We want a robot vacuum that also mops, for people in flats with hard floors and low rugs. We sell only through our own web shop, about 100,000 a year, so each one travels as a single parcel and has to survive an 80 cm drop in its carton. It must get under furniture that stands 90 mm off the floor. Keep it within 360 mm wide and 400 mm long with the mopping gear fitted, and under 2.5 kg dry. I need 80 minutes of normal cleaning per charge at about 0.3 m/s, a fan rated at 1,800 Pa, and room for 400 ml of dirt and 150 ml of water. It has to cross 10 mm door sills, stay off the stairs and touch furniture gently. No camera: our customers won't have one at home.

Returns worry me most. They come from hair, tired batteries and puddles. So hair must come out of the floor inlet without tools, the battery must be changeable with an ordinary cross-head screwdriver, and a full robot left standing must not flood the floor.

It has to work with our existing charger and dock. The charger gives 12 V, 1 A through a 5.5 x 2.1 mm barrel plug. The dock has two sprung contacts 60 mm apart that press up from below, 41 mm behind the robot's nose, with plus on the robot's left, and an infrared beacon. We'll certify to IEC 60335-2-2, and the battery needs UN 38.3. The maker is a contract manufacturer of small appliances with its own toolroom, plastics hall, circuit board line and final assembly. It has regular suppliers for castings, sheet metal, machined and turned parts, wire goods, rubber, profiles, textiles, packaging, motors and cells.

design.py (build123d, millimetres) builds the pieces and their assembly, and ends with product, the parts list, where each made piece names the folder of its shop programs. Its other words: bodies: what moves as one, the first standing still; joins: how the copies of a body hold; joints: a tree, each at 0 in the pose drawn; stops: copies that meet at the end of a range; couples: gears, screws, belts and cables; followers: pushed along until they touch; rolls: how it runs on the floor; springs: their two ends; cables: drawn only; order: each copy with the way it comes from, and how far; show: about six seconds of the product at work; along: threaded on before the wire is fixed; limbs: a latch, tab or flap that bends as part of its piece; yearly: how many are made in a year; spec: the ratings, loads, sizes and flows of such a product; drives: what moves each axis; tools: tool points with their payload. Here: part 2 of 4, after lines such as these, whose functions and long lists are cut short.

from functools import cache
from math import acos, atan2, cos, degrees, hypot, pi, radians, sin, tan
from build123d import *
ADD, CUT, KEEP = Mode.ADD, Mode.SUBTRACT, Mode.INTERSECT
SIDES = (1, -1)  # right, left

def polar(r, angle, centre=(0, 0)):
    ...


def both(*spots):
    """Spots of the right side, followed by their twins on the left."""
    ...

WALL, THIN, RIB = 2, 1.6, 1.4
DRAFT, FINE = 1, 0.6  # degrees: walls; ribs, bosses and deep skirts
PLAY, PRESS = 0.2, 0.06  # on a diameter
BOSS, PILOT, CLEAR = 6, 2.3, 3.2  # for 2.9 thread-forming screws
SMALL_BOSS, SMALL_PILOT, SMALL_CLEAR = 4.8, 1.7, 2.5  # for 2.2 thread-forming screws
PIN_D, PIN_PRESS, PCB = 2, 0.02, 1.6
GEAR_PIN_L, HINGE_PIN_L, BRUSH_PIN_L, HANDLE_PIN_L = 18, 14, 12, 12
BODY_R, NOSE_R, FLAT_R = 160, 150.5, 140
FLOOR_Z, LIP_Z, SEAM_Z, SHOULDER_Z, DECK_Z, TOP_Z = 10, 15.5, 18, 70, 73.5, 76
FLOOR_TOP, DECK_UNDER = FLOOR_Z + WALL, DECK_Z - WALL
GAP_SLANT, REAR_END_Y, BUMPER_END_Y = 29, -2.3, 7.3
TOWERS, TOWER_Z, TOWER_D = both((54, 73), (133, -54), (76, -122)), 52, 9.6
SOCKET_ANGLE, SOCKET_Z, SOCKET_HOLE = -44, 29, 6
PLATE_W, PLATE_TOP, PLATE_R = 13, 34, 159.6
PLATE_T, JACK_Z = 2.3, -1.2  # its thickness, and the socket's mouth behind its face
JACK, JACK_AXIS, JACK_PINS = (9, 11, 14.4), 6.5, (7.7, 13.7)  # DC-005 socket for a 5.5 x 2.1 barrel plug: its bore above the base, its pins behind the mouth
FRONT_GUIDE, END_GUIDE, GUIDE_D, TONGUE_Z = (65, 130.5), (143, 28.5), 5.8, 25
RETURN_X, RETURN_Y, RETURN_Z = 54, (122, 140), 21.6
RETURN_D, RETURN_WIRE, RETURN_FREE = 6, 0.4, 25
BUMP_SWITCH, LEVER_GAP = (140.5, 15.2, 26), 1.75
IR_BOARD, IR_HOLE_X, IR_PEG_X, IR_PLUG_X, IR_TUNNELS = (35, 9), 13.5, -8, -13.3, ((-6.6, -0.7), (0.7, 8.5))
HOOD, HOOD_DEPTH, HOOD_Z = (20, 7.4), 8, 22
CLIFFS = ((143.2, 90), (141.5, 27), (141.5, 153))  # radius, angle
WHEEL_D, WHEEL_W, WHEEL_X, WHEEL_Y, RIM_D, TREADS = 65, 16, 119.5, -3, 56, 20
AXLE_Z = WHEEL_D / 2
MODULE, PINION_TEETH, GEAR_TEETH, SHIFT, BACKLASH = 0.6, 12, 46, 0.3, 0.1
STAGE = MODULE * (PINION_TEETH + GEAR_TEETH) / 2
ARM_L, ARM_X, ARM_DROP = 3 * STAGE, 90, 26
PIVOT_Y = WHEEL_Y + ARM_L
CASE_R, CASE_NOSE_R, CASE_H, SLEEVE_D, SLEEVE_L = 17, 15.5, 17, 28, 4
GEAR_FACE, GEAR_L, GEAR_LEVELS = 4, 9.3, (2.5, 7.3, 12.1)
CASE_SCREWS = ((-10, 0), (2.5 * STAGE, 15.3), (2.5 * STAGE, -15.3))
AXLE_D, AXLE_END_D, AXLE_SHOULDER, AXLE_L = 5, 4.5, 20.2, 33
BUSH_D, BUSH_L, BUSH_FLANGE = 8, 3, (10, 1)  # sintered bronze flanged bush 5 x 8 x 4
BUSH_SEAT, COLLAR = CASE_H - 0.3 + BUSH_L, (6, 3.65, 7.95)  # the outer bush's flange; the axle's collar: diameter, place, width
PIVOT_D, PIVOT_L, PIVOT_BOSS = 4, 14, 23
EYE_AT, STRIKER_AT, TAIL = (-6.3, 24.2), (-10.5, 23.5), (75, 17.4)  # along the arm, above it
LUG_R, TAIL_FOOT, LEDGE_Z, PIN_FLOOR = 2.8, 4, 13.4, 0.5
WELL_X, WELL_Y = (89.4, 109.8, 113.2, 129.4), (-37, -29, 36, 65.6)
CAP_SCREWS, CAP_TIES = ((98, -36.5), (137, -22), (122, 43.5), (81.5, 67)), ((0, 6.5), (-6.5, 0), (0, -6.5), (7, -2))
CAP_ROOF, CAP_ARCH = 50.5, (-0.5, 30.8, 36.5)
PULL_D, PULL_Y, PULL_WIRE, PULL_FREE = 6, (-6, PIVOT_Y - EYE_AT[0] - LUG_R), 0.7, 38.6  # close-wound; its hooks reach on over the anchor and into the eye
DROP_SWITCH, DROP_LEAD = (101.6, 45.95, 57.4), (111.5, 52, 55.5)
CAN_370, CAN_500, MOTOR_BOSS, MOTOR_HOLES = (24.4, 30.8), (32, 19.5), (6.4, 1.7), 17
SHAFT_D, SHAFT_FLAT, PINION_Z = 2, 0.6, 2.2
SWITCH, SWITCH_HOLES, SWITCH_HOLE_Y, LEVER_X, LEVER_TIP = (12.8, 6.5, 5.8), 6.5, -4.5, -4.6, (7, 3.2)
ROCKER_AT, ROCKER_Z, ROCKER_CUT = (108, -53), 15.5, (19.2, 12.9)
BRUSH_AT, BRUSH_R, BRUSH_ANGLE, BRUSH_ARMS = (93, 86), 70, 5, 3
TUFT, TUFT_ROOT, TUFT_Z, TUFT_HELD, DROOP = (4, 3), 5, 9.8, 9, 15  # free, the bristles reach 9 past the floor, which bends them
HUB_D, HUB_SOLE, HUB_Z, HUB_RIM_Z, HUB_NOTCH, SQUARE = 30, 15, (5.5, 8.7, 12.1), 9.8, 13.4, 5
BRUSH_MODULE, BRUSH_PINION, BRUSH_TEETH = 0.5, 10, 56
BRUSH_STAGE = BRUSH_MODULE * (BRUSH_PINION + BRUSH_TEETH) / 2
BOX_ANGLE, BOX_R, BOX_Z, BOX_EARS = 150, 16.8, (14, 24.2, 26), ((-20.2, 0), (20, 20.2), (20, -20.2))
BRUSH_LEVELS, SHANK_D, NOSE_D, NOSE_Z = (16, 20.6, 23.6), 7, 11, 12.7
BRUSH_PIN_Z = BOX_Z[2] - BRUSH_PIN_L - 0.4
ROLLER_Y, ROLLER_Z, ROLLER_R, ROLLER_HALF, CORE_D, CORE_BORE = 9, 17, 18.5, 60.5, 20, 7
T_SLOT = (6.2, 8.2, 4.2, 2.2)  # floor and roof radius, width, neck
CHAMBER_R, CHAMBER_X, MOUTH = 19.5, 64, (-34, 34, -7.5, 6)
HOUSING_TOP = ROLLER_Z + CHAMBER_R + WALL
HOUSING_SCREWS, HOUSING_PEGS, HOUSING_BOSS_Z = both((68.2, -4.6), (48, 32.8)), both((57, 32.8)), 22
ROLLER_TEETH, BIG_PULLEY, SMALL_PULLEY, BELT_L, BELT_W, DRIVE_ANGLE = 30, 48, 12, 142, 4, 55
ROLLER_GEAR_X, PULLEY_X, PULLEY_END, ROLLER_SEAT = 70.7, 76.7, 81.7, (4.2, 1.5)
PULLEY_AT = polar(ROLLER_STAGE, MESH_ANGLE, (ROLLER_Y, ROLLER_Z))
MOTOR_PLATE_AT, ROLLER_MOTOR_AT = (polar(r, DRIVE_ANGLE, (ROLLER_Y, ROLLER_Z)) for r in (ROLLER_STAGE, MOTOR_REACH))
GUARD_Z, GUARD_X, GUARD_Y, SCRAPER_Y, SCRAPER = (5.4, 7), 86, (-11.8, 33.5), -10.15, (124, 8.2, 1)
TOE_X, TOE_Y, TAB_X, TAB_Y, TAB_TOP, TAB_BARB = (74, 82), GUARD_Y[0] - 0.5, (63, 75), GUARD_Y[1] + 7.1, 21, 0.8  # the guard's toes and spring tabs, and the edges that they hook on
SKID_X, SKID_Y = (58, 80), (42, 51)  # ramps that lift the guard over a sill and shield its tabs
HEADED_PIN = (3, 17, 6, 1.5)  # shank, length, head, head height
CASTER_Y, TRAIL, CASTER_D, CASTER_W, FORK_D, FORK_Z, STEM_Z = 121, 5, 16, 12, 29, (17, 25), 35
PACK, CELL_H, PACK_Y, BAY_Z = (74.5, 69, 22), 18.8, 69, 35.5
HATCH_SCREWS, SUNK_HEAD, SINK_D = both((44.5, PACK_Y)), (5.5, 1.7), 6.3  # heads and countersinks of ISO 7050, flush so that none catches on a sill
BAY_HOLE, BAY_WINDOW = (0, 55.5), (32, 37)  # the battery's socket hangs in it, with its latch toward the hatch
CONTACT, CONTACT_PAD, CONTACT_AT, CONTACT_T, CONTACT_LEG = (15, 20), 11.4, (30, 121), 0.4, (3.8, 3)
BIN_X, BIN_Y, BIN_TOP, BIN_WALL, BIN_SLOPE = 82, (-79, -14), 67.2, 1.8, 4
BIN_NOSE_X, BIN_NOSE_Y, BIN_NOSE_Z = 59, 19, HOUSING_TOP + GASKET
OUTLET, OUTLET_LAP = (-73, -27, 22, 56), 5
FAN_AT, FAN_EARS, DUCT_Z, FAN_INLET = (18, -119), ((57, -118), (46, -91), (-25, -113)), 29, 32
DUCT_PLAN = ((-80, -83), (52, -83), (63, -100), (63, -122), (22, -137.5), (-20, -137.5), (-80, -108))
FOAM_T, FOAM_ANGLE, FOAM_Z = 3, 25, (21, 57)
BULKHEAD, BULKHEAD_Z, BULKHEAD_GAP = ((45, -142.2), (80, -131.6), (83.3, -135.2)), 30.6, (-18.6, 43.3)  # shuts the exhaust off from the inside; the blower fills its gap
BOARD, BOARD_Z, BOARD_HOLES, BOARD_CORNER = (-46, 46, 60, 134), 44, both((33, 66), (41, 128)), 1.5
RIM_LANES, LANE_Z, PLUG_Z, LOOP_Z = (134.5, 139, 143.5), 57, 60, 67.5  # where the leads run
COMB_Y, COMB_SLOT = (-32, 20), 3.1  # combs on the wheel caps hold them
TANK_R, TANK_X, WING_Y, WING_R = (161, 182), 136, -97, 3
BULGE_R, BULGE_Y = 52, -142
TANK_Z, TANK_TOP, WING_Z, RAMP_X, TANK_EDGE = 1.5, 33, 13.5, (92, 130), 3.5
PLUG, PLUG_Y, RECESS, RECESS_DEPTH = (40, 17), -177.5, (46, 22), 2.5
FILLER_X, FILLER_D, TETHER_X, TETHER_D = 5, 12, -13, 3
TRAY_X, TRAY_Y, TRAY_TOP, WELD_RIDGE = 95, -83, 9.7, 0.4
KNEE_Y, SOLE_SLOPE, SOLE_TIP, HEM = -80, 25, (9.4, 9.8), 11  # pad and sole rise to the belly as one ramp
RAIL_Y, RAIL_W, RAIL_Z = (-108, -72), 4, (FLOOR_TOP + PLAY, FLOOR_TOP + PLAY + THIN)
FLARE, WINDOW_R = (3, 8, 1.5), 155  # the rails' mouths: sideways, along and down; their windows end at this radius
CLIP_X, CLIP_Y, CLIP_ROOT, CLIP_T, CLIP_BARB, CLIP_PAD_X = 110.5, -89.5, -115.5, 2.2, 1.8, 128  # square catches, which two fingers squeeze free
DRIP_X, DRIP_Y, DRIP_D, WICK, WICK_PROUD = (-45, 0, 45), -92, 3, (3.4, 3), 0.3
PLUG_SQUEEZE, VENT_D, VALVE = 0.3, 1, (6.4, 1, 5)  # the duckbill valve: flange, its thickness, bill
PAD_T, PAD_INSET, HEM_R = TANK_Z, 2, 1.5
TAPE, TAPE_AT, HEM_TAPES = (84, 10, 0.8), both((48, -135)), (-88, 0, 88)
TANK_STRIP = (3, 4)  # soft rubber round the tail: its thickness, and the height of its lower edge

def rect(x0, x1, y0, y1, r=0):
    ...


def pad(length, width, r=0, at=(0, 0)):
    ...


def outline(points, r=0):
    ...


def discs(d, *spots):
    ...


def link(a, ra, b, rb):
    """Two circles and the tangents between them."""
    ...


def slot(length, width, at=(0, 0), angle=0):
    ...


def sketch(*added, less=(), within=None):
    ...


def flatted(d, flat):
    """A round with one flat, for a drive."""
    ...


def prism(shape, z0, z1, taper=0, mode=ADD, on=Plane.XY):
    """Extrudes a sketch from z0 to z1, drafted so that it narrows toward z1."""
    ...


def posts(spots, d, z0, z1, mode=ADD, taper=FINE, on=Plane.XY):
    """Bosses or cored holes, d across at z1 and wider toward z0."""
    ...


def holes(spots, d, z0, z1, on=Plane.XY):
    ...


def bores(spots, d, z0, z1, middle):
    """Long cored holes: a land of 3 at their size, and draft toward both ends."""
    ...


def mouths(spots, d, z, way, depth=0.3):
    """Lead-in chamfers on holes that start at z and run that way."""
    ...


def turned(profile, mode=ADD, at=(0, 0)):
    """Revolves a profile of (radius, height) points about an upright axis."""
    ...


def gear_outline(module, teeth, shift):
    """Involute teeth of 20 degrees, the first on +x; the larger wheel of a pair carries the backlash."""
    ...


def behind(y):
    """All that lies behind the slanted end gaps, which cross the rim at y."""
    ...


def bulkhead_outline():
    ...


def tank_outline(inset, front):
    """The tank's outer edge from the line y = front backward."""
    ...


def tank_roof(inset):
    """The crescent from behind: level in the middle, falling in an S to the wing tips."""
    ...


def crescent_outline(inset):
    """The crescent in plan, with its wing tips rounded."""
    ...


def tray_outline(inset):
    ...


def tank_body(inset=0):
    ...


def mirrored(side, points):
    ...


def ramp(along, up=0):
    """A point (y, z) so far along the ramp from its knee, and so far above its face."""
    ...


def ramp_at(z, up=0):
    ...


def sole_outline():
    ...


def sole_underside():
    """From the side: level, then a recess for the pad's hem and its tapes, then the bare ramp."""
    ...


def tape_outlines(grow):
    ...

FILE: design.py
@cache
def make_tank_base():
    top, over, step = TANK_Z + THIN, PAD_T + 2 * TAPE[2] + THIN, HEM + 0.3 + THIN
    upper = [(ramp_at(SOLE_TIP[0])[0], SOLE_TIP[1]), ramp_at(SOLE_TIP[1], THIN), ramp(step, THIN), ramp(step, over), ramp(0, over), (TRAY_Y + 0.3, top), (-2 * BODY_R, top)]
    seam = lambda inset: sketch(crescent_outline(inset), tray_outline(inset))
    with BuildPart() as p:
        prism(sole_outline(), TANK_Z, FLOOR_Z)
        prism(outline(sole_underside() + upper), -BODY_R, BODY_R, 0, KEEP, Plane.YZ)
        # recesses for the rear tapes and under the catches, and holes for the wicks
        prism(tape_outlines(PLAY + THIN), top, top + 2 * TAPE[2])
        prism(tape_outlines(PLAY), TANK_Z, TANK_Z + 2 * TAPE[2], 0, CUT)
        under = sketch(*(rect(side * (CLIP_X - 3), side * (CLIP_PAD_X + 0.5), CLIP_ROOT, TRAY_Y) for side in SIDES), within=discs(2 * TANK_R[0] - 1))
        prism(under, top - 0.3, top, 0, CUT)
        holes([(x, DRIP_Y) for x in DRIP_X], DRIP_D, TANK_Z, top)
        # the ridge that melts into the seam, and lips that locate the top
        prism(sketch(seam(THIN / 2 - 0.3), less=[seam(THIN / 2 + 0.3)]), top, top + WELD_RIDGE, 30)
        prism(sketch(tank_outline(THIN + 0.2, WING_Y), less=[tank_outline(THIN + 1.4, WING_Y)], within=rect(-RAMP_X[0] - 20, RAMP_X[0] + 20, -2 * BODY_R, BULGE_Y + 15)), top, top + 1.2)
        prism(rect(THIN + 0.2 - TRAY_X, TRAY_X - THIN - 0.2, TRAY_Y - THIN - 1.4, TRAY_Y - THIN - 0.2), top, top + 1.2)
    return p.part


@cache
def make_tank_strip():
    """Die cut flat; drawn as it lies round the tail, under the tank's rounded edge."""
    thick, foot = TANK_STRIP
    band = sketch(tank_outline(-thick, WING_Y), less=[tank_outline(THIN / 2, WING_Y)], within=rect(-BODY_R, BODY_R, -2 * BODY_R, WING_Y - 2 * WING_R))
    with BuildPart() as p:
        prism(band, foot, TANK_TOP)
        prism(tank_roof(TANK_EDGE + 0.5), 0, 2 * BODY_R, 0, KEEP, Plane.XZ)
        add(tank_body(), mode=CUT)
    return p.part


@cache
def make_filler_plug():
    """A flap with a hollow stopper, a vent with a seat for its valve, and a barbed stem that keeps it on the tank."""
    with BuildPart() as p:
        prism(sketch(slot(PLUG[0] - 6, PLUG[1], (-3, 0)), rect(0, PLUG[0] / 2, -PLUG[1] / 2, PLUG[1] / 2, 4)), 0, RECESS_DEPTH)
        chamfer(p.edges().group_by(Axis.Z)[-1], 0.8)
        turned([(0, 0), (FILLER_D / 2 + PLUG_SQUEEZE, 0), (FILLER_D / 2 + PLUG_SQUEEZE, -4), (FILLER_D / 2 - 0.6, -5.5), (4, -5.5), (3.8, -0.01), (0, -0.01)], at=(FILLER_X, 0))
        turned([(0, 0), (TETHER_D / 2 + 0.15, 0), (TETHER_D / 2 + 0.15, -11), (TETHER_D / 2 + 0.5, -11.5), (TETHER_D / 2 - 0.5, -15), (0, -15)], at=(TETHER_X, 0))
        holes([(FILLER_X, 0)], VENT_D, -1, RECESS_DEPTH)
        holes([(FILLER_X, 0)], VALVE[0] - PLAY, -1, VALVE[1])
    return p.part


# ---------------------------------------------------------------- chassis


@cache
def dish(inset=0):
    """The chassis from below, or the surface that lies inset within it."""
    floor, top = FLOOR_Z + inset, SEAM_Z + 2 * inset
    side = lambda r: [(0, floor), (FLAT_R - 0.2 * inset, floor), (r - 1.1 * inset, LIP_Z + 0.7 * inset), (r - 1.1 * inset, top), (0, top)]
    with BuildPart() as p:
        turned(side(BODY_R))
        prism(behind(REAR_END_Y - inset), top, FLOOR_Z, FINE if not inset else -FINE, KEEP)
        turned(side(NOSE_R))
    return p.part


def wheel_well(side, grow):
    """The room for one wheel and its arm."""
    x0, x1, x2, x3 = WELL_X[0] - grow, WELL_X[1] - grow, WELL_X[2] + grow, WELL_X[3] + grow
    y0, y1, y2, y3 = WELL_Y[0] - grow, WELL_Y[1] - grow, WELL_Y[2] + grow, WELL_Y[3] + grow
    return outline([(side * x, y) for x, y in ((x0, y1), (x1, y1), (x1, y0), (x3, y0), (x3, y2), (x2, y2), (x2, y3), (x0, y3))])


def pivot_seats(side, mode):
    prism(discs(SLEEVE_D + PLAY, (PIVOT_Y, AXLE_Z)), side * (WELL_X[0] - 3), side * (WELL_X[0] + 1), 0, mode, Plane.YZ)
    prism(discs(PIVOT_D + PLAY, (PIVOT_Y, AXLE_Z)), side * (WELL_X[2] - 1), side * (WELL_X[2] + 3), 0, mode, Plane.YZ)


def box_place(side):
    """A side brush's gearbox: its origin is on the brush's axis, its +x toward the motor."""
    return Pos(side * BRUSH_AT[0], BRUSH_AT[1]) * Rot(0, 0, 90 + side * (BOX_ANGLE - 90))


def cliff_place(r, angle):
    return Pos(*polar(r, angle), HOOD_Z) * Rot(0, 0, angle - 90 if angle <= 90 else angle + 90)


def flat(place, x, y=0):
    """Where a point of a placed piece lies in plan."""
    return tuple((place * Pos(x, y)).position)[:2]


def switch_holes(side, at):
    return [(side * (at[0] + way * SWITCH_HOLES / 2), at[1] + SWITCH_HOLE_Y) for way in SIDES]


def switch_seat(side, at, z0, depth):
    """Two posts for a microswitch, one with a screw hole and one with a peg."""
    screw, peg = switch_holes(side, at)
    top = at[2] - SWITCH[2] / 2
    posts([screw, peg], SMALL_BOSS - 0.6, z0, top)
    posts([screw], SMALL_PILOT, top, top - depth, CUT)
    prism(discs(2.1, peg), top, top + 2.8)


def bay_outline(grow):
    return pad(PACK[0] + 1 + 2 * grow, PACK[1] + 1 + 2 * grow, 1.8 + grow, (0, PACK_Y))


def hatch_outline(grow):
    ears = [link((0, y), 4.5 + grow, (x, y), 4.5 + grow) for x, y in HATCH_SCREWS]
    return sketch(pad(PACK[0] + 4 + 2 * grow, PACK[1] + 1.6 + 2 * grow, 2.1 + grow, (0, PACK_Y)), *ears)


def rocker_outline(grow):
    return pad(ROCKER_CUT[0] + 3.4 + 2 * grow, ROCKER_CUT[1] + 3.6 + 2 * grow, 1 + grow, ROCKER_AT)


def channels(x0, x1, front, rear=RAIL_Y[0] - FLARE[1]):
    """Two bands along the tank's rails, flared at their mouths."""
    wide, throat, mouth = FLARE[0], RAIL_Y[0], RAIL_Y[0] - FLARE[1]
    flared = [(x1 + wide, y) for y in sorted({mouth, rear}, reverse=True)] + [(x0 - wide, y) for y in sorted({mouth, rear})]
    return sketch(*(mirrored(side, [(x0, throat), (x0, front), (x1, front), (x1, throat), *flared]) for side in SIDES), within=discs(2 * (WINDOW_R + 1.5)))


def rail_rooms():
    return sketch(channels(TRAY_X - THIN - PLAY, TRAY_X + RAIL_W + 0.3, RAIL_Y[1] + 0.02, -BODY_R), within=discs(2 * WINDOW_R))


def clip_ways():
    """The way of each catch: a wide mouth, a cam that bends it in, and a square step that it springs behind."""
    inner, cam, outer = CLIP_X - CLIP_BARB - 1, CLIP_X + CLIP_T + PLAY, CLIP_X + CLIP_T + CLIP_BARB + 0.8
    way = [(inner, -BODY_R), (outer, -BODY_R), (outer, CLIP_Y - 8), (cam, CLIP_Y - 4), (cam, CLIP_Y - 0.1), (outer, CLIP_Y - 0.1), (outer, TRAY_Y + 0.5), (inner, TRAY_Y + 0.5)]
    return sketch(*(mirrored(side, way) for side in SIDES), within=discs(2 * WINDOW_R))


def duct_outline(grow):
    with BuildSketch() as s:
        add(outline(DUCT_PLAN, 5))
        if grow:
            offset(amount=grow)
    return s.sketch


BOX_SCREWS = [flat(box_place(side), *ear) for side in SIDES for ear in BOX_EARS]
CLIFF_SCREWS = [flat(cliff_place(*cliff), IR_HOLE_X) for cliff in CLIFFS]
CONTACT_SLOTS = [(x + way * (CONTACT[0] - CONTACT_T) / 2, y) for x, y in both(CONTACT_AT) for way in SIDES]
SOCKET_PLANE = Plane.XY.rotated((0, 0, SOCKET_ANGLE))

@cache
def make_chassis():
    base, guides, tall = FLOOR_Z + 1, both(FRONT_GUIDE, END_GUIDE), BOARD_HOLES[1::2]
    with BuildPart() as p:
        add(dish())
        add(dish(WALL), mode=CUT)
        with BuildPart():  # all that stands on the floor, kept within the dish
            # tongue that locates the shell
            turned([(BODY_R - 4, LIP_Z), (BODY_R - 2.2, LIP_Z), (BODY_R - 2.2, SEAM_Z + 1.8), (BODY_R - 2.7, SEAM_Z + 2.5), (BODY_R - 3.8, SEAM_Z + 2.5)])
            prism(behind(REAR_END_Y - 4), LIP_Z, TOWER_Z, 0, KEEP)
            prism(pad(10, PLATE_W + 1, at=(BODY_R, 0)), SEAM_Z, TOWER_Z, -DRAFT, CUT, SOCKET_PLANE)
            # wheel wells, battery bay, caster socket, rocker pocket and screw towers
            for side in SIDES:
                prism(wheel_well(side, WALL), AXLE_Z, base, -FINE)
            prism(bay_outline(WALL), BAY_Z + WALL, base, -FINE)
            prism(hatch_outline(WALL), base, FLOOR_TOP + WALL)
            posts([(0, CASTER_Y)], FORK_D + 5.4, base, FORK_Z[1] + WALL, taper=DRAFT)
            prism(rocker_outline(THIN), ROCKER_Z + THIN, base, -DRAFT)
            posts(TOWERS, TOWER_D, base, TOWER_Z)
            # bosses
            posts([(0, CASTER_Y)], 7.5, FORK_Z[1] + 1, STEM_Z)
            posts(both(*CAP_SCREWS), BOSS, base, AXLE_Z)
            ties = [link((side * x, y), 0.6, (side * (x + dx), y + dy), 0.6) for side in SIDES for (x, y), (dx, dy) in zip(CAP_SCREWS, CAP_TIES)]
            prism(sketch(*ties), AXLE_Z - 1, base, -FINE)
            posts(BOX_SCREWS, BOSS, base, BOX_Z[1] - WALL)
            posts(CLIFF_SCREWS, SMALL_BOSS, base, HOOD_Z)
            posts(FAN_EARS, BOSS, base, DUCT_Z - WALL)
            posts(HATCH_SCREWS, BOSS, base, FLOOR_TOP + 10)
            posts(BOARD_HOLES[::2], BOSS, BAY_Z + 1, BOARD_Z)
            posts(tall, BOSS + 0.6, base, BOARD_Z)
            prism(discs(PILOT, *HOUSING_PEGS), FLOOR_TOP, FLOOR_TOP + 2, 5)
            # collars round the side brushes' hubs
            pins = discs(6, *(flat(box_place(side), BRUSH_STAGE) for side in SIDES))
            prism(sketch(discs(HUB_D + 3.6, *both(BRUSH_AT)), less=[pins]), base, BOX_Z[0] - 0.1)
            # bumper guides with their ties, spring channels and switch seats
            posts(guides, GUIDE_D + 2.2, base, TONGUE_Z - 0.1)
            prism(discs(GUIDE_D, *guides), TONGUE_Z - 0.1, TONGUE_Z + WALL + PLAY)
            for side in SIDES:
                x, half = side * RETURN_X, RETURN_D / 2 + 0.4
                prism(rect(x - half - RIB, x + half + RIB, RETURN_Y[0] - THIN, RETURN_Y[0] + 5), TONGUE_Z - 0.1, base, -FINE)
                prism(rect(x - half, x + half, RETURN_Y[0], RETURN_Y[1] + 5), TONGUE_Z, FLOOR_TOP, FINE, CUT)
                prism(rect(x - RIB / 2, x + RIB / 2, RETURN_Y[0] - 1, RETURN_Y[1] - 2), RETURN_Z - RETURN_D / 2 - 0.1, base, -FINE)
                for (gx, gy), (wx, wy) in ((FRONT_GUIDE, (RETURN_X + half + 1, RETURN_Y[0] + 3)), (END_GUIDE, (WELL_X[3] + 1.2, END_GUIDE[1]))):
                    prism(link((side * wx, wy), RIB / 2, (side * gx, gy), RIB / 2), TONGUE_Z - 0.1, base, -FINE)
                switch_seat(side, BUMP_SWITCH, base, 6)
            # cradle for the socket, ribs under the exhaust foam, the bulkhead's lower half, floor ribs
            back = PLATE_R + JACK_Z - JACK[2]
            prism(rect(back - THIN - 0.1, back - 0.1, -3, 3), SOCKET_Z - 2, base, -FINE, on=SOCKET_PLANE)
            prism(rect(back - 4, back - 0.5, -RIB / 2, RIB / 2), SOCKET_Z - 2.5, base, -FINE, on=SOCKET_PLANE)
            prism(rect(back - 0.5, back + 6, -3, RIB - 3), SOCKET_Z - JACK_AXIS - 0.05, base, -FINE, on=SOCKET_PLANE)
            for angle in (-FOAM_ANGLE + 2, -8, 8, FOAM_ANGLE - 2):
                prism(rect(BODY_R - 11, BODY_R - 3, -RIB / 2, RIB / 2), FOAM_Z[0], base, -FINE, on=Plane.XY.rotated((0, 0, angle - 90)))
            prism(sketch(bulkhead_outline(), within=discs(2 * (BODY_R - WALL - 0.3))), base, BULKHEAD_Z, FINE)
            for side in SIDES:
                prism(rect(side * (BIN_X + 4), side * (BIN_X + 4 + RIB), -108, WELL_Y[1] - 1), FLOOR_TOP + 4, base, -FINE)
                prism(rect(side * (PACK[0] / 2 + 2), side * (WELL_X[0] - 1), PIVOT_Y - RIB / 2, PIVOT_Y + RIB / 2), FLOOR_TOP + 4, base, -FINE)
            with BuildPart(mode=KEEP):
                add(dish())
                prism(discs(2 * BODY_R - 2), SEAM_Z, TOWER_Z + 1)
        # channels for the tank's rails, sunk into the belly; each rail rides on a ledge
        prism(channels(TRAY_X - THIN - PLAY - WALL, TRAY_X + RAIL_W + 0.3 + WALL, RAIL_Y[1] + WALL), FLOOR_Z, RAIL_Z[1] + 0.8)
        with BuildPart(mode=CUT):
            prism(rail_rooms(), FLOOR_Z, SEAM_Z - 1)
            throat, mouth = RAIL_Y[0], RAIL_Y[0] - FLARE[1]
            prism(outline([(0, 0), (0, FLOOR_TOP), (throat, FLOOR_TOP), (mouth, FLOOR_TOP - FLARE[2]), (mouth, 0)]), -BODY_R, BODY_R, 0, CUT, Plane.YZ)
            prism(channels(TRAY_X - THIN - PLAY, TRAY_X + 0.5, RAIL_Y[1] + 0.02), FLOOR_Z, FLOOR_TOP + 0.1)
            prism(clip_ways(), FLOOR_Z, SEAM_Z - 1)
        with BuildPart(mode=CUT):  # wheel openings with a ledge for the arm's tail, and the pivots' lower halves
            for side in SIDES:
                prism(wheel_well(side, 0), AXLE_Z, FLOOR_TOP, FINE)
                ledge = rect(side * (WELL_X[0] - 1), side * (WELL_X[1] + 0.4), WELL_Y[0] - 1, WHEEL_Y - CASE_R - 1)
                prism(ledge, FLOOR_TOP, LEDGE_Z, 0, CUT)
                prism(sketch(wheel_well(side, -0.3), less=[ledge]), FLOOR_TOP, FLOOR_Z)
                pivot_seats(side, ADD)
        with BuildPart(mode=CUT):  # pockets from below
            prism(bay_outline(0), BAY_Z, FLOOR_TOP, -FINE)
            prism(hatch_outline(PLAY), FLOOR_Z, FLOOR_TOP)
            posts([(0, CASTER_Y)], FORK_D + 1.6, FLOOR_Z - 1, FORK_Z[1], taper=DRAFT)
            prism(rocker_outline(0), ROCKER_Z, FLOOR_Z, -DRAFT)
            posts(TOWERS, BOSS + 0.2, FLOOR_Z - 1, TOWER_Z - WALL)
            posts(tall, 3.4, FLOOR_Z - 1, BOARD_Z - 11.5)
            posts(both(*CAP_SCREWS), 3.4, FLOOR_Z - 1, AXLE_Z - 11)
            posts(HATCH_SCREWS, PILOT, FLOOR_TOP, FLOOR_TOP + 8.6)
        prism(sketch(*(pad(RIB, 40, at=at) for at in both((20, PACK_Y - 7)))), BAY_Z, BAY_Z - PACK[2] + CELL_H - 0.05, DRAFT)  # ribs that the cells bear on
        prism(discs(5, *BOARD_HOLES[::2]), BAY_Z, BAY_Z - 1.6)
        with BuildPart(mode=CUT):  # pilot holes from above
            posts(both(*CAP_SCREWS), PILOT, AXLE_Z, AXLE_Z - 9)
            posts(BOX_SCREWS, PILOT, BOX_Z[1] - WALL, FLOOR_TOP + 1.5)
            posts(CLIFF_SCREWS, SMALL_PILOT, HOOD_Z, HOOD_Z - 6.8)
            posts(FAN_EARS, PILOT, DUCT_Z - WALL, FLOOR_TOP)
            posts(BOARD_HOLES, PILOT, BOARD_Z, BOARD_Z - 9)
            posts(guides, PILOT, TONGUE_Z + WALL + PLAY, LIP_Z - 1.5)
        with BuildPart(mode=CUT):  # openings
            half = CHAMBER_R + 0.3
            mouth = sketch(rect(-CHAMBER_X + 0.2, CHAMBER_X - 0.2, ROLLER_Y - half, ROLLER_Y + half), rect(2 - GUARD_X, GUARD_X - 2, ROLLER_Y - 9.8, ROLLER_Y + half))
            catches = (rect(side * (x0 - 0.3), side * (x1 + 0.3), *ys) for side in SIDES for (x0, x1), ys in ((TOE_X, (TOE_Y, TOE_Y + 6)), (TAB_X, (GUARD_Y[1] - THIN, TAB_Y))))
            prism(sketch(mouth, *catches, discs(CLEAR, *HOUSING_SCREWS), *(pad(1, CONTACT_LEG[0] + PLAY, at=at) for at in CONTACT_SLOTS)), FLOOR_Z, FLOOR_TOP)
            posts(both(BRUSH_AT), HUB_D + 1, BOX_Z[0], FLOOR_Z)
            prism(sketch(*(cliff_place(*cliff) * Pos(0, 0, -HOOD_Z) * pad(HOOD[0] + 0.1, HOOD[1] + 0.1) for cliff in CLIFFS)), FLOOR_Z, SEAM_Z - 1)
            prism(discs(CLEAR, *TOWERS), TOWER_Z - WALL, TOWER_Z)
            prism(discs(HEADED_PIN[0] + PLAY, (0, CASTER_Y)), FORK_Z[1], STEM_Z)
            prism(pad(*BAY_WINDOW, 3, BAY_HOLE), BAY_Z, BAY_Z + WALL)
            prism(pad(*ROCKER_CUT, at=ROCKER_AT), ROCKER_Z, ROCKER_Z + THIN)
    return p.part


@cache
def make_battery_hatch():
    with BuildPart() as p:
        prism(hatch_outline(0), FLOOR_Z, FLOOR_TOP)
        prism(sketch(bay_outline(-0.2), less=[bay_outline(-0.2 - RIB)]), FLOOR_TOP, FLOOR_TOP + 1.2)
        with Locations(*at(HATCH_SCREWS, FLOOR_Z, FLIP)):
            CounterSinkHole(CLEAR / 2, SINK_D / 2, counter_sink_angle=90)
    return p.part


def contact(top, *opening):
    """A pad with two legs, cut from a rounded band that reaches up to top."""
    half, t = CONTACT[0] / 2, CONTACT_T
    with BuildPart() as p:
        section = sketch(rect(-half, half, -t, top + t, 2 * t), less=[rect(t - half, half - t, 0, top, t), rect(*opening)])
        prism(section, -CONTACT_LEG[0] / 2, CONTACT_LEG[0] / 2, on=Plane.XZ)
        prism(pad(CONTACT_PAD, CONTACT[1], 1), -t, 0)
    return p.part


@cache
def make_dock_contact():
    """Its legs pass through the floor and are folded over behind it; one takes the wire."""
    tip = CONTACT[0] / 2 - 2 * CONTACT_T - CONTACT_LEG[1]
    return contact(WALL, -tip, tip, WALL / 2, 2 * WALL)


# ---------------------------------------------------------------- wheel modules
# The arm's pieces lie with the pivot at the origin, +x toward the axle and +z outboard.


def case_outline(inset):
    return sketch(link((0, 0), CASE_NOSE_R - inset, (STAGE, 0), CASE_R - inset), link((STAGE, 0), CASE_R - inset, (ARM_L, 0), CASE_R - inset))


GEAR_PINS = [(STAGE, 0), (2 * STAGE, 0)]


def tail_outline(inset):
    """A gusset whose foot lies flat on the chassis's ledge when the wheel has dropped."""
    drop = radians(ARM_DROP)
    foot = [(x, (x * sin(drop) + LEDGE_Z - AXLE_Z) / cos(drop)) for x in (TAIL[0], TAIL[0] - TAIL_FOOT)]
    with BuildSketch() as s:
        add(outline([(ARM_L, 0), (ARM_L, CASE_R - 0.2), TAIL, *foot, (ARM_L + CASE_R - 0.2, 0)]))
        if inset:
            offset(amount=-inset, kind=Kind.INTERSECTION)
    return s.sketch


@cache
def make_left_gear_case():
    tops = [level - 0.1 for level in GEAR_LEVELS[:2]]
    with BuildPart() as p:
        prism(sketch(case_outline(0), tail_outline(0)), 0, CASE_H, FINE)
        prism(sketch(link((EYE_AT[0] - 0.7, CASE_NOSE_R - 6), LUG_R + 0.7, EYE_AT, LUG_R), link((STRIKER_AT[0] + 1.5, CASE_NOSE_R - 7), 3, STRIKER_AT, 2)), 0, WALL)
        prism(discs(3, STRIKER_AT), WALL, CASE_H - 2, FINE)
        holes([EYE_AT], 2.4, 0, WALL)
        prism(case_outline(1.8), CASE_H, WALL, FINE, CUT)
        prism(sketch(tail_outline(WALL), less=[case_outline(0)]), WALL, CASE_H, -FINE, CUT)
        posts(CASE_SCREWS, SMALL_BOSS, 0, CASE_H)
        posts(CASE_SCREWS, SMALL_PILOT, CASE_H, WALL, CUT)
        prism(sketch(discs(SLEEVE_D), less=[discs(CAN_370[0] + 0.4)]), 0, -SLEEVE_L + 1)
        prism(discs(5, GEAR_PINS[0]), WALL, tops[0])
        posts(GEAR_PINS[1:], 5, WALL, tops[1])
        posts([(ARM_L, 0)], BUSH_D + 3.4, WALL, BUSH_L)
        bores(GEAR_PINS, PIN_D - PIN_PRESS, PIN_FLOOR, CASE_H, PIN_FLOOR + 1.5)
        holes([(ARM_L, 0)], BUSH_D - PRESS, 0, CASE_H)
        for at, top in zip(GEAR_PINS, tops):
            mouths([at], PIN_D, top, -1)
        mouths([(ARM_L, 0)], BUSH_D - PRESS, BUSH_L, -1)
        holes([(0, 0)], MOTOR_BOSS[0] + 0.1, 0, WALL)
        holes([(0, side * MOTOR_HOLES / 2) for side in SIDES], 2.7, 0, WALL)
    return p.part


@cache
def make_right_gear_case():
    with BuildPart() as p:
        add(make_left_gear_case().mirror(Plane.XZ))
    return p.part


@cache
def make_gear_cover():
    top = CASE_H + WALL
    with BuildPart() as p:
        prism(sketch(case_outline(0), discs(SMALL_BOSS + 0.6, *CASE_SCREWS)), CASE_H, top)
        posts(GEAR_PINS[:1], 5, CASE_H, GEAR_LEVELS[0] + GEAR_L + 0.1)
        prism(discs(5, GEAR_PINS[1]), CASE_H, GEAR_LEVELS[1] + GEAR_L + 0.1)
        prism(discs(BUSH_D + 3.4, (ARM_L, 0)), BUSH_SEAT - BUSH_L, BUSH_SEAT)
        posts([(0, 0)], PIVOT_D + 4, top, PIVOT_BOSS)
        posts([(0, 0)], PIVOT_D + 4, CASE_H, CASE_H - 4)
        bores([(0, 0)], PIVOT_D - PIN_PRESS, CASE_H - 4, PIVOT_BOSS, CASE_H + 1)
        bores(GEAR_PINS, PIN_D + 0.05, GEAR_L, top, top - 1.5)
        holes([(ARM_L, 0)], BUSH_D - PRESS, 0, BUSH_SEAT)
        for at, level in zip(GEAR_PINS, GEAR_LEVELS):
            mouths([at], PIN_D + 0.05, level + GEAR_L + 0.1, 1, 0.5)
        mouths([(ARM_L, 0)], BUSH_D - PRESS, BUSH_SEAT, -1)
        holes(CASE_SCREWS, SMALL_CLEAR, CASE_H, top)
        spigot = sketch(case_outline(1.85), less=[case_outline(3.4)], within=rect(-6, 2 * STAGE, -CASE_R, CASE_R))  # finds the case, and takes the wheel's side load
        prism(spigot, CASE_H, CASE_H - 2, 8)
    return p.part


def pinion(module, teeth, length):
    with BuildPart() as p:
        prism(gear_outline(module, teeth, SHIFT), 0, length)
        prism(flatted(SHAFT_D - PRESS, SHAFT_FLAT), 0, length, 0, CUT)
        mouths([(0, 0)], SHAFT_D, 0, 1)
    return p.part


def web(module, teeth, hub, z0, z1):
    """Cores a gear between its rim and its hub."""
    prism(sketch(discs(module * teeth - 6.5), less=[discs(hub)]), z0, z1, 0, CUT)


@cache
def make_wheel_pinion():
    return pinion(MODULE, PINION_TEETH, GEAR_FACE + 0.6)


@cache
def make_wheel_cluster():
    with BuildPart() as p:
        prism(gear_outline(MODULE, GEAR_TEETH, -SHIFT), 0, GEAR_FACE)
        web(MODULE, GEAR_TEETH, 6, 0, GEAR_FACE / 2)
        prism(gear_outline(MODULE, PINION_TEETH, SHIFT), GEAR_FACE, GEAR_L)
        holes([(0, 0)], PIN_D + 0.1, 0, GEAR_L)
        mouths([(0, 0)], PIN_D + 0.1, 0, 1)
    return p.part


@cache
def make_axle_gear():
    face = GEAR_LEVELS[1] + GEAR_L - GEAR_LEVELS[2]
    with BuildPart() as p:
        prism(gear_outline(MODULE, GEAR_TEETH, -SHIFT), 0, face)
        web(MODULE, GEAR_TEETH, AXLE_D + 5, 0, face / 2)
        holes([(0, 0)], AXLE_D - PRESS, 0, face)
        mouths([(0, 0)], AXLE_D - PRESS, 0, 1)
    return p.part


def axle_profile():
    r, end, (d, z, width) = AXLE_D / 2, AXLE_END_D / 2, COLLAR
    return [(0, 0), (r - 0.4, 0), (r, 0.4), (r, z), (d / 2, z), (d / 2, z + width), (r, z + width), (r, AXLE_SHOULDER), (end, AXLE_SHOULDER + 0.5), (end, AXLE_L - 0.5), (end - 0.4, AXLE_L), (0, AXLE_L)]


@cache
def make_axle():
    """Knurled under its gear and in the wheel; its collar is the gear's stop and keeps the inner bush in, as the wheel does the outer."""
    with BuildPart() as p:
        turned(axle_profile())
    return p.part


def pin_profile(d, length):
    return [(0, 0), (0.4 * d, 0), (d / 2, 0.1 * d), (d / 2, length - 0.1 * d), (0.4 * d, length), (0, length)]


@cache
def dowel(d, length):
    with BuildPart() as p:
        turned(pin_profile(d, length))
    return p.part


def make_gear_pin():
    """Like the four below, knurled at the end z = 0, which sits in the plastic; also the caster's axle."""
    return dowel(PIN_D, GEAR_PIN_L)


def make_hinge_pin():
    return dowel(PIN_D, HINGE_PIN_L)


def make_brush_pin():
    return dowel(PIN_D, BRUSH_PIN_L)


def make_handle_pin():
    return dowel(PIN_D, HANDLE_PIN_L)


def make_pivot_pin():
    return dowel(PIVOT_D, PIVOT_L)


def headed_pin_profile():
    d, length, head, height = HEADED_PIN
    return [(0, -length), (d / 2 - 0.3, -length), (d / 2, -length + 0.5), (d / 2, 0), (head / 2, 0), (head / 2, height - 0.4), (head / 2 - 0.4, height), (0, height)]


@cache
def make_headed_pin():
    """Knurled at its tip; the caster's stem and the pulley's pin."""
    with BuildPart() as p:
        turned(headed_pin_profile())
    return p.part


HUB_FOOT = ARM_X + BUSH_SEAT + BUSH_FLANGE[1] + PLAY - WHEEL_X


def rim_profile():
    r, half = RIM_D / 2, WHEEL_W / 2
    return [(r - 0.4, -half), (r, 0), (r - 0.4, half)]


@cache
def make_wheel_hub():
    half, r = WHEEL_W / 2, RIM_D / 2 - WALL
    with BuildPart() as p:
        turned(rim_profile() + [(r, half), (r - 0.15, 1), (4.65, 1), (4.5, half - 1), (0, half - 1), (0, HUB_FOOT), (4.5, HUB_FOOT), (4.65, -1), (r - 0.15, -1), (r, -half)])
        spokes = sketch(*(slot(r - 3, RIB, polar(r / 2 + 2.4, k * 60), k * 60) for k in range(6)))
        for way in SIDES:
            prism(spokes, 0, way * (half - 2), FINE)
        bores([(0, 0)], AXLE_END_D - PRESS, HUB_FOOT, half, 0)
        turned([(0, HUB_FOOT), (AXLE_D / 2 + 0.1, HUB_FOOT), (AXLE_END_D / 2 - 0.1, HUB_FOOT + 1), (0, HUB_FOOT + 1)], CUT)
    return p.part


@cache
def make_tyre():
    """Two staggered rows of lugs on a band."""
    half, r = WHEEL_W / 2, WHEEL_D / 2
    with BuildPart() as p:
        turned(rim_profile() + [(r - 0.2, half), (r, 0), (r - 0.2, -half)])
        for way in SIDES:
            with BuildSketch(mode=Mode.PRIVATE) as grooves:
                with PolarLocations(r, TREADS, start_angle=way * 90 / TREADS):
                    Rectangle(4, 3.4)
            prism(grooves.sketch, way * 0.8, way * half, -DRAFT, CUT)
    return p.part


def cap_body(side, inset):
    """A low roof over the arm and an arch over the wheel."""
    grow, foot = WALL - inset, AXLE_Z - inset
    lane = rect(side * (WELL_X[1] - grow), side * (WELL_X[3] + grow), WELL_Y[0] - grow, WELL_Y[2] + grow)
    with BuildPart() as p:
        prism(lane, foot, DECK_Z, FINE)
        prism(discs(2 * (CAP_ARCH[2] + grow), CAP_ARCH[:2]), -BODY_R, BODY_R, 0, KEEP, Plane.YZ)
        prism(wheel_well(side, grow), foot, CAP_ROOF + grow, FINE)
    return p.part


def lug_slot(side):
    return sketch(rect(side * WELL_X[0], side * (ARM_X + CASE_H - 1), DROP_SWITCH[1], PIVOT_Y + 13.5), rect(side * WELL_X[0], side * (ARM_X + WALL + 0.5), PIVOT_Y - 14, PIVOT_Y))


@cache
def make_right_wheel_cap():
    roof, spring_z = CAP_ROOF + WALL, AXLE_Z + EYE_AT[1]
    ears = [link(at, BOSS / 2 + 0.4, (at[0] + dx, at[1] + dy), BOSS / 2 + 0.4) for at, (dx, dy) in zip(CAP_SCREWS, CAP_TIES)]
    with BuildPart() as p:
        add(cap_body(1, 0))
        prism(sketch(*ears), AXLE_Z, AXLE_Z + WALL)
        prism(sketch(*(rect(WELL_X[3] + 1, RIM_LANES[-1] + COMB_SLOT, y - 0.9, y + 0.9) for y in COMB_Y)), AXLE_Z, LANE_Z + 3.5, FINE)
        prism(sketch(*(pad(COMB_SLOT, 4, at=(x, y)) for x in RIM_LANES for y in COMB_Y)), LANE_Z - 2, LANE_Z + 3.5, -FINE, CUT)
        add(cap_body(1, WALL), mode=CUT)
        holes(CAP_SCREWS, CLEAR, AXLE_Z, AXLE_Z + WALL)
        pivot_seats(1, CUT)
        prism(lug_slot(1), CAP_ROOF - 1, roof, 0, CUT)
        prism(rect(ARM_X - 1, ARM_X + 8, WHEEL_Y - 1, WHEEL_Y + 1), CAP_ROOF, AXLE_Z + CASE_R)  # the arm's upper stop
        prism(rect(ARM_X - 2, ARM_X + 4, PULL_Y[0] - 2.4, PULL_Y[0] - 0.05), roof, spring_z + 2.8, FINE)  # notched anchor for the spring's hook
        prism(pad(1.4, 4, at=(ARM_X + WALL / 2, PULL_Y[0] - 1)), spring_z + 0.4, spring_z + 3, 0, CUT)
        switch_seat(1, DROP_SWITCH, roof - 1, 4.8)
        prism(sketch(*(pad(RIB, 4, at=(DROP_LEAD[0] + way * 1.7, DROP_LEAD[1])) for way in SIDES)), roof, DROP_LEAD[2] + 2.5, FINE)  # fork for the switch's lead
    return p.part


@cache
def make_left_wheel_cap():
    with BuildPart() as p:
        add(make_right_wheel_cap().mirror(Plane.YZ))
    return p.part


def coil(outer, wire, length):
    with BuildPart() as p:
        prism(sketch(discs(outer), less=[discs(outer - 2 * wire)]), 0, length)
    return p.part


@cache
def make_wheel_spring():
    return coil(PULL_D, PULL_WIRE, PULL_Y[1] - PULL_Y[0])


@cache
def make_bumper_spring():
    return coil(RETURN_D, RETURN_WIRE, RETURN_Y[1] - RETURN_Y[0])


# ---------------------------------------------------------------- side brushes


def box_outline(inset):
    return link((0, 0), BOX_R - inset, (2 * BRUSH_STAGE, 0), BOX_R - inset)


def box_flange():
    return sketch(box_outline(-0.2), *(link((x, y), BOSS / 2 + 0.3, (x + 5 * (not y), y * 0.75), BOSS / 2 + 1) for x, y in BOX_EARS))


@cache
def make_brush_case():
    floor, rim, _ = BOX_Z
    with BuildPart() as p:
        prism(box_outline(0), rim - WALL, floor, FINE)
        prism(box_flange(), rim - WALL, rim, DRAFT)
        prism(box_outline(1.5), rim, floor + THIN, FINE, CUT)
        prism(discs(NOSE_D), floor, NOSE_Z, DRAFT)
        prism(discs(5, (BRUSH_STAGE, 0)), floor, FLOOR_TOP + 0.6)
        prism(sketch(discs(NOSE_D), discs(4.2, (BRUSH_STAGE, 0))), floor + THIN, BRUSH_LEVELS[0] - 0.1)
        bores([(0, 0)], SHANK_D + PLAY, NOSE_Z, BRUSH_LEVELS[0], floor + 0.4)
        holes([(BRUSH_STAGE, 0)], PIN_D - PIN_PRESS, BRUSH_PIN_Z, rim)
        mouths([(BRUSH_STAGE, 0)], PIN_D, BRUSH_LEVELS[0] - 0.1, -1)
        holes(BOX_EARS, CLEAR, rim - WALL, rim)
    return p.part


@cache
def make_brush_lid():
    _, rim, top = BOX_Z
    with BuildPart() as p:
        prism(box_flange(), rim, top)
        prism(discs(7), top, top + 1.4)
        prism(discs(5, (BRUSH_STAGE, 0)), rim, BRUSH_LEVELS[2] + 0.1)
        holes([(0, 0)], 3.4 + PLAY, rim, top)
        holes([(BRUSH_STAGE, 0)], PIN_D + 0.05, BRUSH_LEVELS[2], top)
        holes([(2 * BRUSH_STAGE, 0)], MOTOR_BOSS[0] + 0.1, rim, top)
        holes([(2 * BRUSH_STAGE, side * MOTOR_HOLES / 2) for side in SIDES], 2.7, rim, top)
        holes(BOX_EARS, CLEAR, rim, top)
    return p.part


@cache
def make_brush_pinion():
    return pinion(BRUSH_MODULE, BRUSH_PINION, 3.4)


@cache
def make_brush_cluster():
    low, middle, high = BRUSH_LEVELS
    with BuildPart() as p:
        prism(gear_outline(BRUSH_MODULE, BRUSH_TEETH, -SHIFT), middle, high)
        web(BRUSH_MODULE, BRUSH_TEETH, 5.6, high - 1.2, high)
        prism(gear_outline(BRUSH_MODULE, BRUSH_PINION, SHIFT), low, middle)
        holes([(0, 0)], PIN_D + 0.1, low, high)
    return p.part


@cache
def make_brush_gear():
    """The output gear with its shank, its upper journal and the square for the brush."""
    low, top = BRUSH_LEVELS[0], BRUSH_LEVELS[1] - 0.5
    with BuildPart() as p:
        prism(gear_outline(BRUSH_MODULE, BRUSH_TEETH, -SHIFT), low, top)
        web(BRUSH_MODULE, BRUSH_TEETH, SHANK_D, top - 2.1, top)
        prism(discs(3.4), top, BOX_Z[2] - 0.15)
        prism(discs(SHANK_D), low, HUB_Z[2])
        prism(pad(SQUARE, SQUARE, 0.6), HUB_Z[2], HUB_Z[1])
        posts([(0, 0)], SMALL_PILOT, HUB_Z[1], top - 1.5, CUT)
    return p.part


def tuft_place(k):
    return Rot(0, 0, k * 360 / BRUSH_ARMS) * Pos(TUFT_ROOT, 0, TUFT_Z) * Rot(0, DROOP, 0)


def tuft_runs():
    """The radius on which the floor bends a tuft level, and the length that then lies on it."""
    droop = radians(DROOP)
    bend = (TUFT_Z - TUFT_HELD * sin(droop) - TUFT[1] / 2) / (1 - cos(droop))
    return bend, BRUSH_R - TUFT_ROOT - TUFT_HELD * cos(droop) - bend * sin(droop)


@cache
def make_bristle_tuft():
    """Straight when free; drawn as the floor bends it."""
    bend, lying = tuft_runs()
    with BuildPart() as p:
        with BuildLine(Plane.XZ):
            Line((0, 0), (TUFT_HELD, 0))
            JernArc((TUFT_HELD, 0), (1, 0), bend, DROOP)
            PolarLine(polar(bend, DROOP - 90, (TUFT_HELD, bend)), lying, DROOP)
        with BuildSketch(Plane.YZ):
            Rectangle(*TUFT)
        sweep()
    return p.part


def hub_dish(inset):
    """The hub's domed underside, which rides over a sill, or the surface that lies inset above it."""
    low, _, top = HUB_Z
    return [(0, low + inset), (HUB_SOLE / 2 - 0.3 * inset, low + inset), (HUB_D / 2 - inset, HUB_RIM_Z + 0.6 * inset), (HUB_D / 2 - inset, top), (0, top)]


@cache
def make_brush_hub():
    """Moulded over the roots of its three tufts; it lies half sunk in the belly."""
    low, seat, top = HUB_Z
    turns = [Rot(0, 0, k * 360 / BRUSH_ARMS) for k in range(BRUSH_ARMS)]
    with BuildPart() as p:
        turned(hub_dish(0))
        with BuildPart(mode=CUT):
            turned(hub_dish(1.5))
            prism(sketch(discs(2 * SQUARE), *(turn * rect(0, HUB_D, -TUFT[0] / 2 - 1.2, TUFT[0] / 2 + 1.2) for turn in turns)), top, low, -DRAFT, CUT)
        prism(pad(SQUARE + 0.1, SQUARE + 0.1, 0.5), seat, top, -FINE, CUT)
        holes([(0, 0)], 5, low, seat - 1.2)
        holes([(0, 0)], SMALL_CLEAR, low, seat)
        prism(sketch(*(turn * rect(HUB_NOTCH, HUB_D, -TUFT[0] / 2, TUFT[0] / 2) for turn in turns)), seat - 1, top, 0, CUT)
        add([tuft_place(k) * make_bristle_tuft() for k in range(BRUSH_ARMS)], mode=CUT)
    return p.part


@cache
def make_felt_washer():
    with BuildPart() as p:
        prism(sketch(discs(SHANK_D + 6.4), less=[discs(SHANK_D + PLAY)]), 0, 0.5)
    return p.part


# ---------------------------------------------------------------- roller


def arch(grow, foot):
    """The chamber from the side, with legs that spread for draft."""
    r, lean = CHAMBER_R + grow, 2
    right, left = polar(r, lean, (ROLLER_Y, ROLLER_Z)), polar(r, 180 - lean, (ROLLER_Y, ROLLER_Z))
    spread = (right[1] - foot) * tan(radians(lean))
    with BuildSketch() as s:
        with BuildLine():
            ThreePointArc(right, (ROLLER_Y, ROLLER_Z + r), left)
            Polyline(left, (left[0] - spread, foot), (right[0] + spread, foot), right)
        make_face()
    return s.sketch


def housing_body(inset):
    grow, foot = WALL - inset, FLOOR_TOP - inset
    with BuildPart() as p:
        prism(arch(grow, foot), -BIN_X, BIN_X, on=Plane.YZ)
        prism(rect(-CHAMBER_X - grow + 0.1, CHAMBER_X + grow - 0.1, -BIN_X, BIN_X), foot, DECK_Z, FINE, KEEP)
        prism(rect(MOUTH[0] - 3 - grow, MOUTH[1] + 3 + grow, ROLLER_Y - CHAMBER_R - grow + 0.05, MOUTH[3] + 2.4 + grow), ROLLER_Z + 1, HOUSING_TOP - inset, FINE)
    return p.part


def bush_notch():
    return link((ROLLER_Y, ROLLER_Z), BUSH_D / 2 + 0.05, (ROLLER_Y, FLOOR_Z), BUSH_D / 2 + 0.2)


MOTOR_SCREWS = [polar(way * MOTOR_HOLES / 2, DRIVE_ANGLE, ROLLER_MOTOR_AT) for way in SIDES]

@cache
def make_roller_housing():
    wall = CHAMBER_X + WALL
    with BuildPart() as p:
        add(housing_body(0))
        prism(link(MOTOR_PLATE_AT, 9, ROLLER_MOTOR_AT, 11.5), CHAMBER_X, wall + 0.2, on=Plane.YZ)
        posts([PULLEY_AT], 6.4, CHAMBER_X, ROLLER_GEAR_X - 0.1, on=Plane.YZ)
        ribs = (link(polar(way * 7.8, DRIVE_ANGLE + 90, MOTOR_PLATE_AT), RIB / 2, polar(way * 10, DRIVE_ANGLE + 90, ROLLER_MOTOR_AT), RIB / 2) for way in SIDES)
        prism(sketch(*ribs), wall, ROLLER_GEAR_X - 0.5, FINE, on=Plane.YZ)  # stiffen the motor's plate
        ears = [link((x, y), BOSS / 2, (x * 0.92, y) if abs(x) > CHAMBER_X else (x, y - 5), BOSS / 2) for x, y in HOUSING_SCREWS + HOUSING_PEGS]
        prism(sketch(*ears), HOUSING_BOSS_Z, FLOOR_TOP, -FINE)
        add(housing_body(WALL), mode=CUT)
        posts(HOUSING_SCREWS + HOUSING_PEGS, PILOT, FLOOR_TOP, HOUSING_BOSS_Z - 1.4, CUT)
        prism(rect(*MOUTH, 2), HOUSING_TOP - WALL - 0.1, HOUSING_TOP, 0, CUT)
        prism(bush_notch(), -wall - 1, wall + 1, 0, CUT, Plane.YZ)
        holes([PULLEY_AT], HEADED_PIN[0] - PIN_PRESS, PULLEY_END + PLAY - HEADED_PIN[1], ROLLER_GEAR_X, Plane.YZ)  # its floor sets the pulley's end play
        holes([ROLLER_MOTOR_AT], MOTOR_BOSS[0] + 0.1, CHAMBER_X, wall + 1, Plane.YZ)
        holes(MOTOR_SCREWS, 2.7, CHAMBER_X, wall + 1, Plane.YZ)
    return p.part


def skid_outlines(grow):
    return sketch(*(rect(side * x - 1 - grow, side * x + 1 + grow, GUARD_Y[1] - 1, SKID_Y[1] + grow) for side in SIDES for x in SKID_X))


def on_guard(section, xs, mode=ADD):
    """A section of (y, z) points, standing between the xs on either side."""
    with BuildPart() as p:
        prism(sketch(*(rect(side * xs[0], side * xs[1], -GUARD_X, GUARD_X) for side in SIDES)), GUARD_Z[0], TAB_TOP, FINE)
        prism(outline(section), -GUARD_X, GUARD_X, 0, KEEP, Plane.YZ)
    add(p.part, mode=mode)


@cache
def make_roller_guard():
    """Two toes hook over the floor behind, and two U-shaped spring tabs click in ahead; about 5 N on each frees it."""
    (low, high), (rear, front), hook, top = GUARD_Z, GUARD_Y, FLOOR_TOP + 0.05, TAB_TOP
    plan = sketch(rect(-GUARD_X, GUARD_X, rear, front, 3), discs(BOSS + 3, *HOUSING_SCREWS[1::2]))
    toe = [(rear + THIN, low), (rear + THIN - 0.1, hook + THIN), (TOE_Y - 2.2, hook + THIN), (TOE_Y - 2.2, hook + 0.4), (TOE_Y - 1.2, hook), (rear - 0.1, hook), (rear, low)]
    leg, tip = TAB_Y - 0.15, TAB_Y + TAB_BARB
    outside = [(front - RIB, low), (front - 0.9, top - 1.6), (front + 0.7, top), (leg - 2.6, top), (leg - 1, top - 1.6), (leg - 0.15, hook + 2.5), (tip, hook + 0.5), (tip, hook), (leg, hook)]
    inside = [(leg - 0.1, low + 0.6), (leg - RIB, low + 0.6), (leg - RIB - 0.15, hook + 1), (leg - RIB - 1, top - 2), (leg - 3, top - RIB), (front + 1.1, top - RIB), (front + 0.5, top - 2), (front, low)]
    with BuildPart() as p:
        prism(plan, low, high)
        prism(sketch(plan, less=[rect(THIN - GUARD_X, GUARD_X - THIN, rear + THIN, front - THIN, 1.4)]), high, FLOOR_Z, FINE)
        prism(pad(SCRAPER[0] + 3, 2 * (SCRAPER_Y - rear), at=(0, SCRAPER_Y)), high, FLOOR_Z, FINE)
        holes(HOUSING_SCREWS, BOSS - 0.1, high, FLOOR_Z)  # room for the heads of the housing's screws
        prism(pad(SCRAPER[0] + 0.2, SCRAPER[2] + 0.1, at=(0, SCRAPER_Y)), low, SCRAPER[1], 0, CUT)
        prism(pad(2 * ROLLER_HALF + 5, 32, 2, (0, ROLLER_Y)), low, high, 0, CUT)
        with BuildPart():  # skids
            prism(skid_outlines(0), FLOOR_Z, low, FINE)
            prism(outline([(0, low), (SKID_Y[0], low), (SKID_Y[1], FLOOR_Z - 0.6), (SKID_Y[1], FLOOR_Z), (0, FLOOR_Z)]), -BODY_R, BODY_R, 0, KEEP, Plane.YZ)
        for side in SIDES:  # walls that keep dirt from the gears, and posts that hold the bushes up
            prism(rect(side * (CHAMBER_X + 0.1), side * (CHAMBER_X + 0.1 + WALL), ROLLER_Y - 9.5, ROLLER_Y + CHAMBER_R), high, FLOOR_TOP - 0.1, FINE)
            prism(pad(WALL, BUSH_D - 2, at=(side * (CHAMBER_X + 1.1), ROLLER_Y)), high, ROLLER_Z - 3.4, FINE)
        holes([(ROLLER_Y, ROLLER_Z)], BUSH_D + 0.1, -GUARD_X, GUARD_X, Plane.YZ)
        on_guard(toe, TOE_X)
        on_guard(outside + inside, TAB_X)
    return p.part


@cache
def make_scraper():
    with BuildPart() as p:
        prism(pad(*SCRAPER[:2], 0.5), 0, SCRAPER[2])
    return p.part


def t_section(gap, tip_r, tip_w):
    """A strip with a T foot, pointing along +x, as (x, y) points."""
    floor, roof, width, neck = T_SLOT
    half = [(floor + gap, width / 2 - gap), (roof - gap, width / 2 - gap), (roof - gap, neck / 2 - gap), (CORE_D / 2 + 0.5, neck / 2 - gap), (tip_r, tip_w / 2)]
    return half + [(x, -y) for x, y in reversed(half)]


def core_section():
    return sketch(discs(CORE_D), less=[pad(CORE_BORE, CORE_BORE)] + [Rot(0, 0, 90 * k) * outline(t_section(0, CORE_D, T_SLOT[3])) for k in range(4)])


def along_roller(section):
    with BuildPart() as p:
        prism(section, -ROLLER_HALF, ROLLER_HALF)
    return p.part


@cache
def make_roller_core():
    return along_roller(core_section())


@cache
def make_roller_blade():
    return along_roller(outline(t_section(0.1, ROLLER_R, 1.2)))


@cache
def make_bristle_strip():
    return along_roller(outline(t_section(0.1, ROLLER_R, 1)))


@cache
def make_roller_cap():
    """A square plug, a flange against hair, a journal and a flat for the gear."""
    seat = ROLLER_GEAR_X - ROLLER_HALF
    with BuildPart() as p:
        prism(discs(CORE_D + 2), 0, WALL)
        prism(pad(CORE_BORE + PRESS, CORE_BORE + PRESS, 0.8), 0, -7)
        prism(discs(AXLE_D - 0.05), WALL, seat, FINE)
        prism(flatted(*ROLLER_SEAT), seat, seat + 4.6)
        turned([(0, -7), (2, -7), (1.9, 0), (0.8, 1.5), (0.7, seat - 1), (0, seat - 1)], CUT)
    return p.part


@cache
def make_roller_gear():
    with BuildPart() as p:
        prism(gear_outline(MODULE, ROLLER_TEETH, -SHIFT), 0, 4.6)
        prism(sketch(discs(13), less=[discs(8.6)]), 0, 2.4, 0, CUT)
        prism(flatted(ROLLER_SEAT[0] - PRESS, ROLLER_SEAT[1]), 0, 4.6, 0, CUT)
    return p.part


@cache
def make_roller_collar():
    """Keeps the idle bush on the roller, as the gear does the other."""
    with BuildPart() as p:
        prism(discs(BUSH_D), 0, 3)
        prism(flatted(ROLLER_SEAT[0] - PRESS, ROLLER_SEAT[1]), 0, 3, 0, CUT)
    return p.part


def pulley_r(teeth):
    """Outside radius of a GT2 pulley."""
    return teeth / pi - 0.254


def pulley_outline(teeth):
    return sketch(discs(2 * pulley_r(teeth)), less=[discs(1.15, *(polar(pulley_r(teeth) - 0.18, k * 360 / teeth) for k in range(teeth)))])


@cache
def make_pulley_cluster():
    flange, end = PULLEY_X - ROLLER_GEAR_X, PULLEY_END - ROLLER_GEAR_X
    with BuildPart() as p:
        prism(gear_outline(MODULE, PINION_TEETH, SHIFT), 0, flange - 1)
        prism(discs(2 * pulley_r(BIG_PULLEY) + 2.4), flange - 1, flange)
        prism(pulley_outline(BIG_PULLEY), flange, end)
        prism(sketch(discs(2 * pulley_r(BIG_PULLEY) - 4.6), less=[discs(7)]), end, flange + 1, DRAFT, CUT)
        bores([(0, 0)], HEADED_PIN[0] + 0.12, 0, end, flange)
    return p.part


# ---------------------------------------------------------------- caster


@cache
def make_caster_fork():
    low, high = FORK_Z
    axle, inner = (-TRAIL, CASTER_D / 2), CASTER_W / 2 + 0.2
    with BuildPart() as p:
        for side in SIDES:
            prism(rect(side * inner, side * (inner + 2.4), -FORK_D / 2, FORK_D / 2), low, 0, FINE)
        prism(link(axle, CASTER_D / 2 - 1, (0, low + 2), 12.3), -FORK_D, FORK_D, 0, KEEP, Plane.YZ)  # the legs are skids for sills
        prism(discs(FORK_D), low, 0, FINE, KEEP)
        prism(discs(FORK_D), low, low + WALL)
        posts([(0, 0)], 7.5, low + WALL, high)
        holes([(0, 0)], HEADED_PIN[0] - PRESS, STEM_Z + PLAY - HEADED_PIN[1], high)  # its floor sets the stem's end play
        mouths([(0, 0)], HEADED_PIN[0], high, -1)
        holes([axle], PIN_D - PIN_PRESS, -FORK_D, FORK_D, Plane.YZ)
    return p.part


@cache
def make_caster_roller():
    r, half = CASTER_D / 2, CASTER_W / 2
    with BuildPart() as p:
        with BuildSketch(Plane.XZ):
            with BuildLine():
                ThreePointArc((r - 1.2, -half + 0.4), (r, 0), (r - 1.2, half - 0.4))
                Polyline((r - 1.2, half - 0.4), (r - 2.6, half - 0.4), (r - 2.75, 1), (2.75, 1), (2.6, half), (0, half), (0, -half),
                         (2.6, -half), (2.75, -1), (r - 2.75, -1), (r - 2.6, -half + 0.4), (r - 1.2, -half + 0.4))
            make_face()
        revolve(axis=Axis.Z)
        bores([(0, 0)], PIN_D + 0.15, -half, half, 0)
    return p.part


# ---------------------------------------------------------------- bin, filter and duct


def rear_y(z):
    """The outside of the bin's sloping rear wall."""
    return BIN_Y[0] + (BIN_TOP - z) * tan(radians(BIN_SLOPE))


def rear_plane(inward, z=0):
    """A plane parallel to that wall; its normal points into the bin."""
    slope = radians(BIN_SLOPE)
    return Plane((0, rear_y(z), z), x_dir=(-1, 0, 0), z_dir=(0, cos(slope), sin(slope))).offset(inward)


def outlet_outline(grow):
    """The outlet, as it lies in the rear plane at its middle height."""
    return pad(OUTLET[1] - OUTLET[0] + 2 * grow, OUTLET[3] - OUTLET[2] + 2 * grow, 2 + grow)


def outlet_plane(inward):
    return Plane(rear_plane(inward, (OUTLET[2] + OUTLET[3]) / 2).location * Pos(-(OUTLET[0] + OUTLET[1]) / 2, 0))


def bin_body(inset):
    top = BIN_TOP + inset
    with BuildPart() as p:
        prism(rect(inset - BIN_X, BIN_X - inset, BIN_Y[0] - 2, BIN_Y[1] - inset), top, FLOOR_TOP + inset, DRAFT)
        prism(rect(inset - BIN_NOSE_X, BIN_NOSE_X - inset, BIN_Y[1] - 10, BIN_NOSE_Y - inset), top, BIN_NOSE_Z + inset, DRAFT)
        split(bisect_by=rear_plane(inset), keep=Keep.TOP)
    return p.part
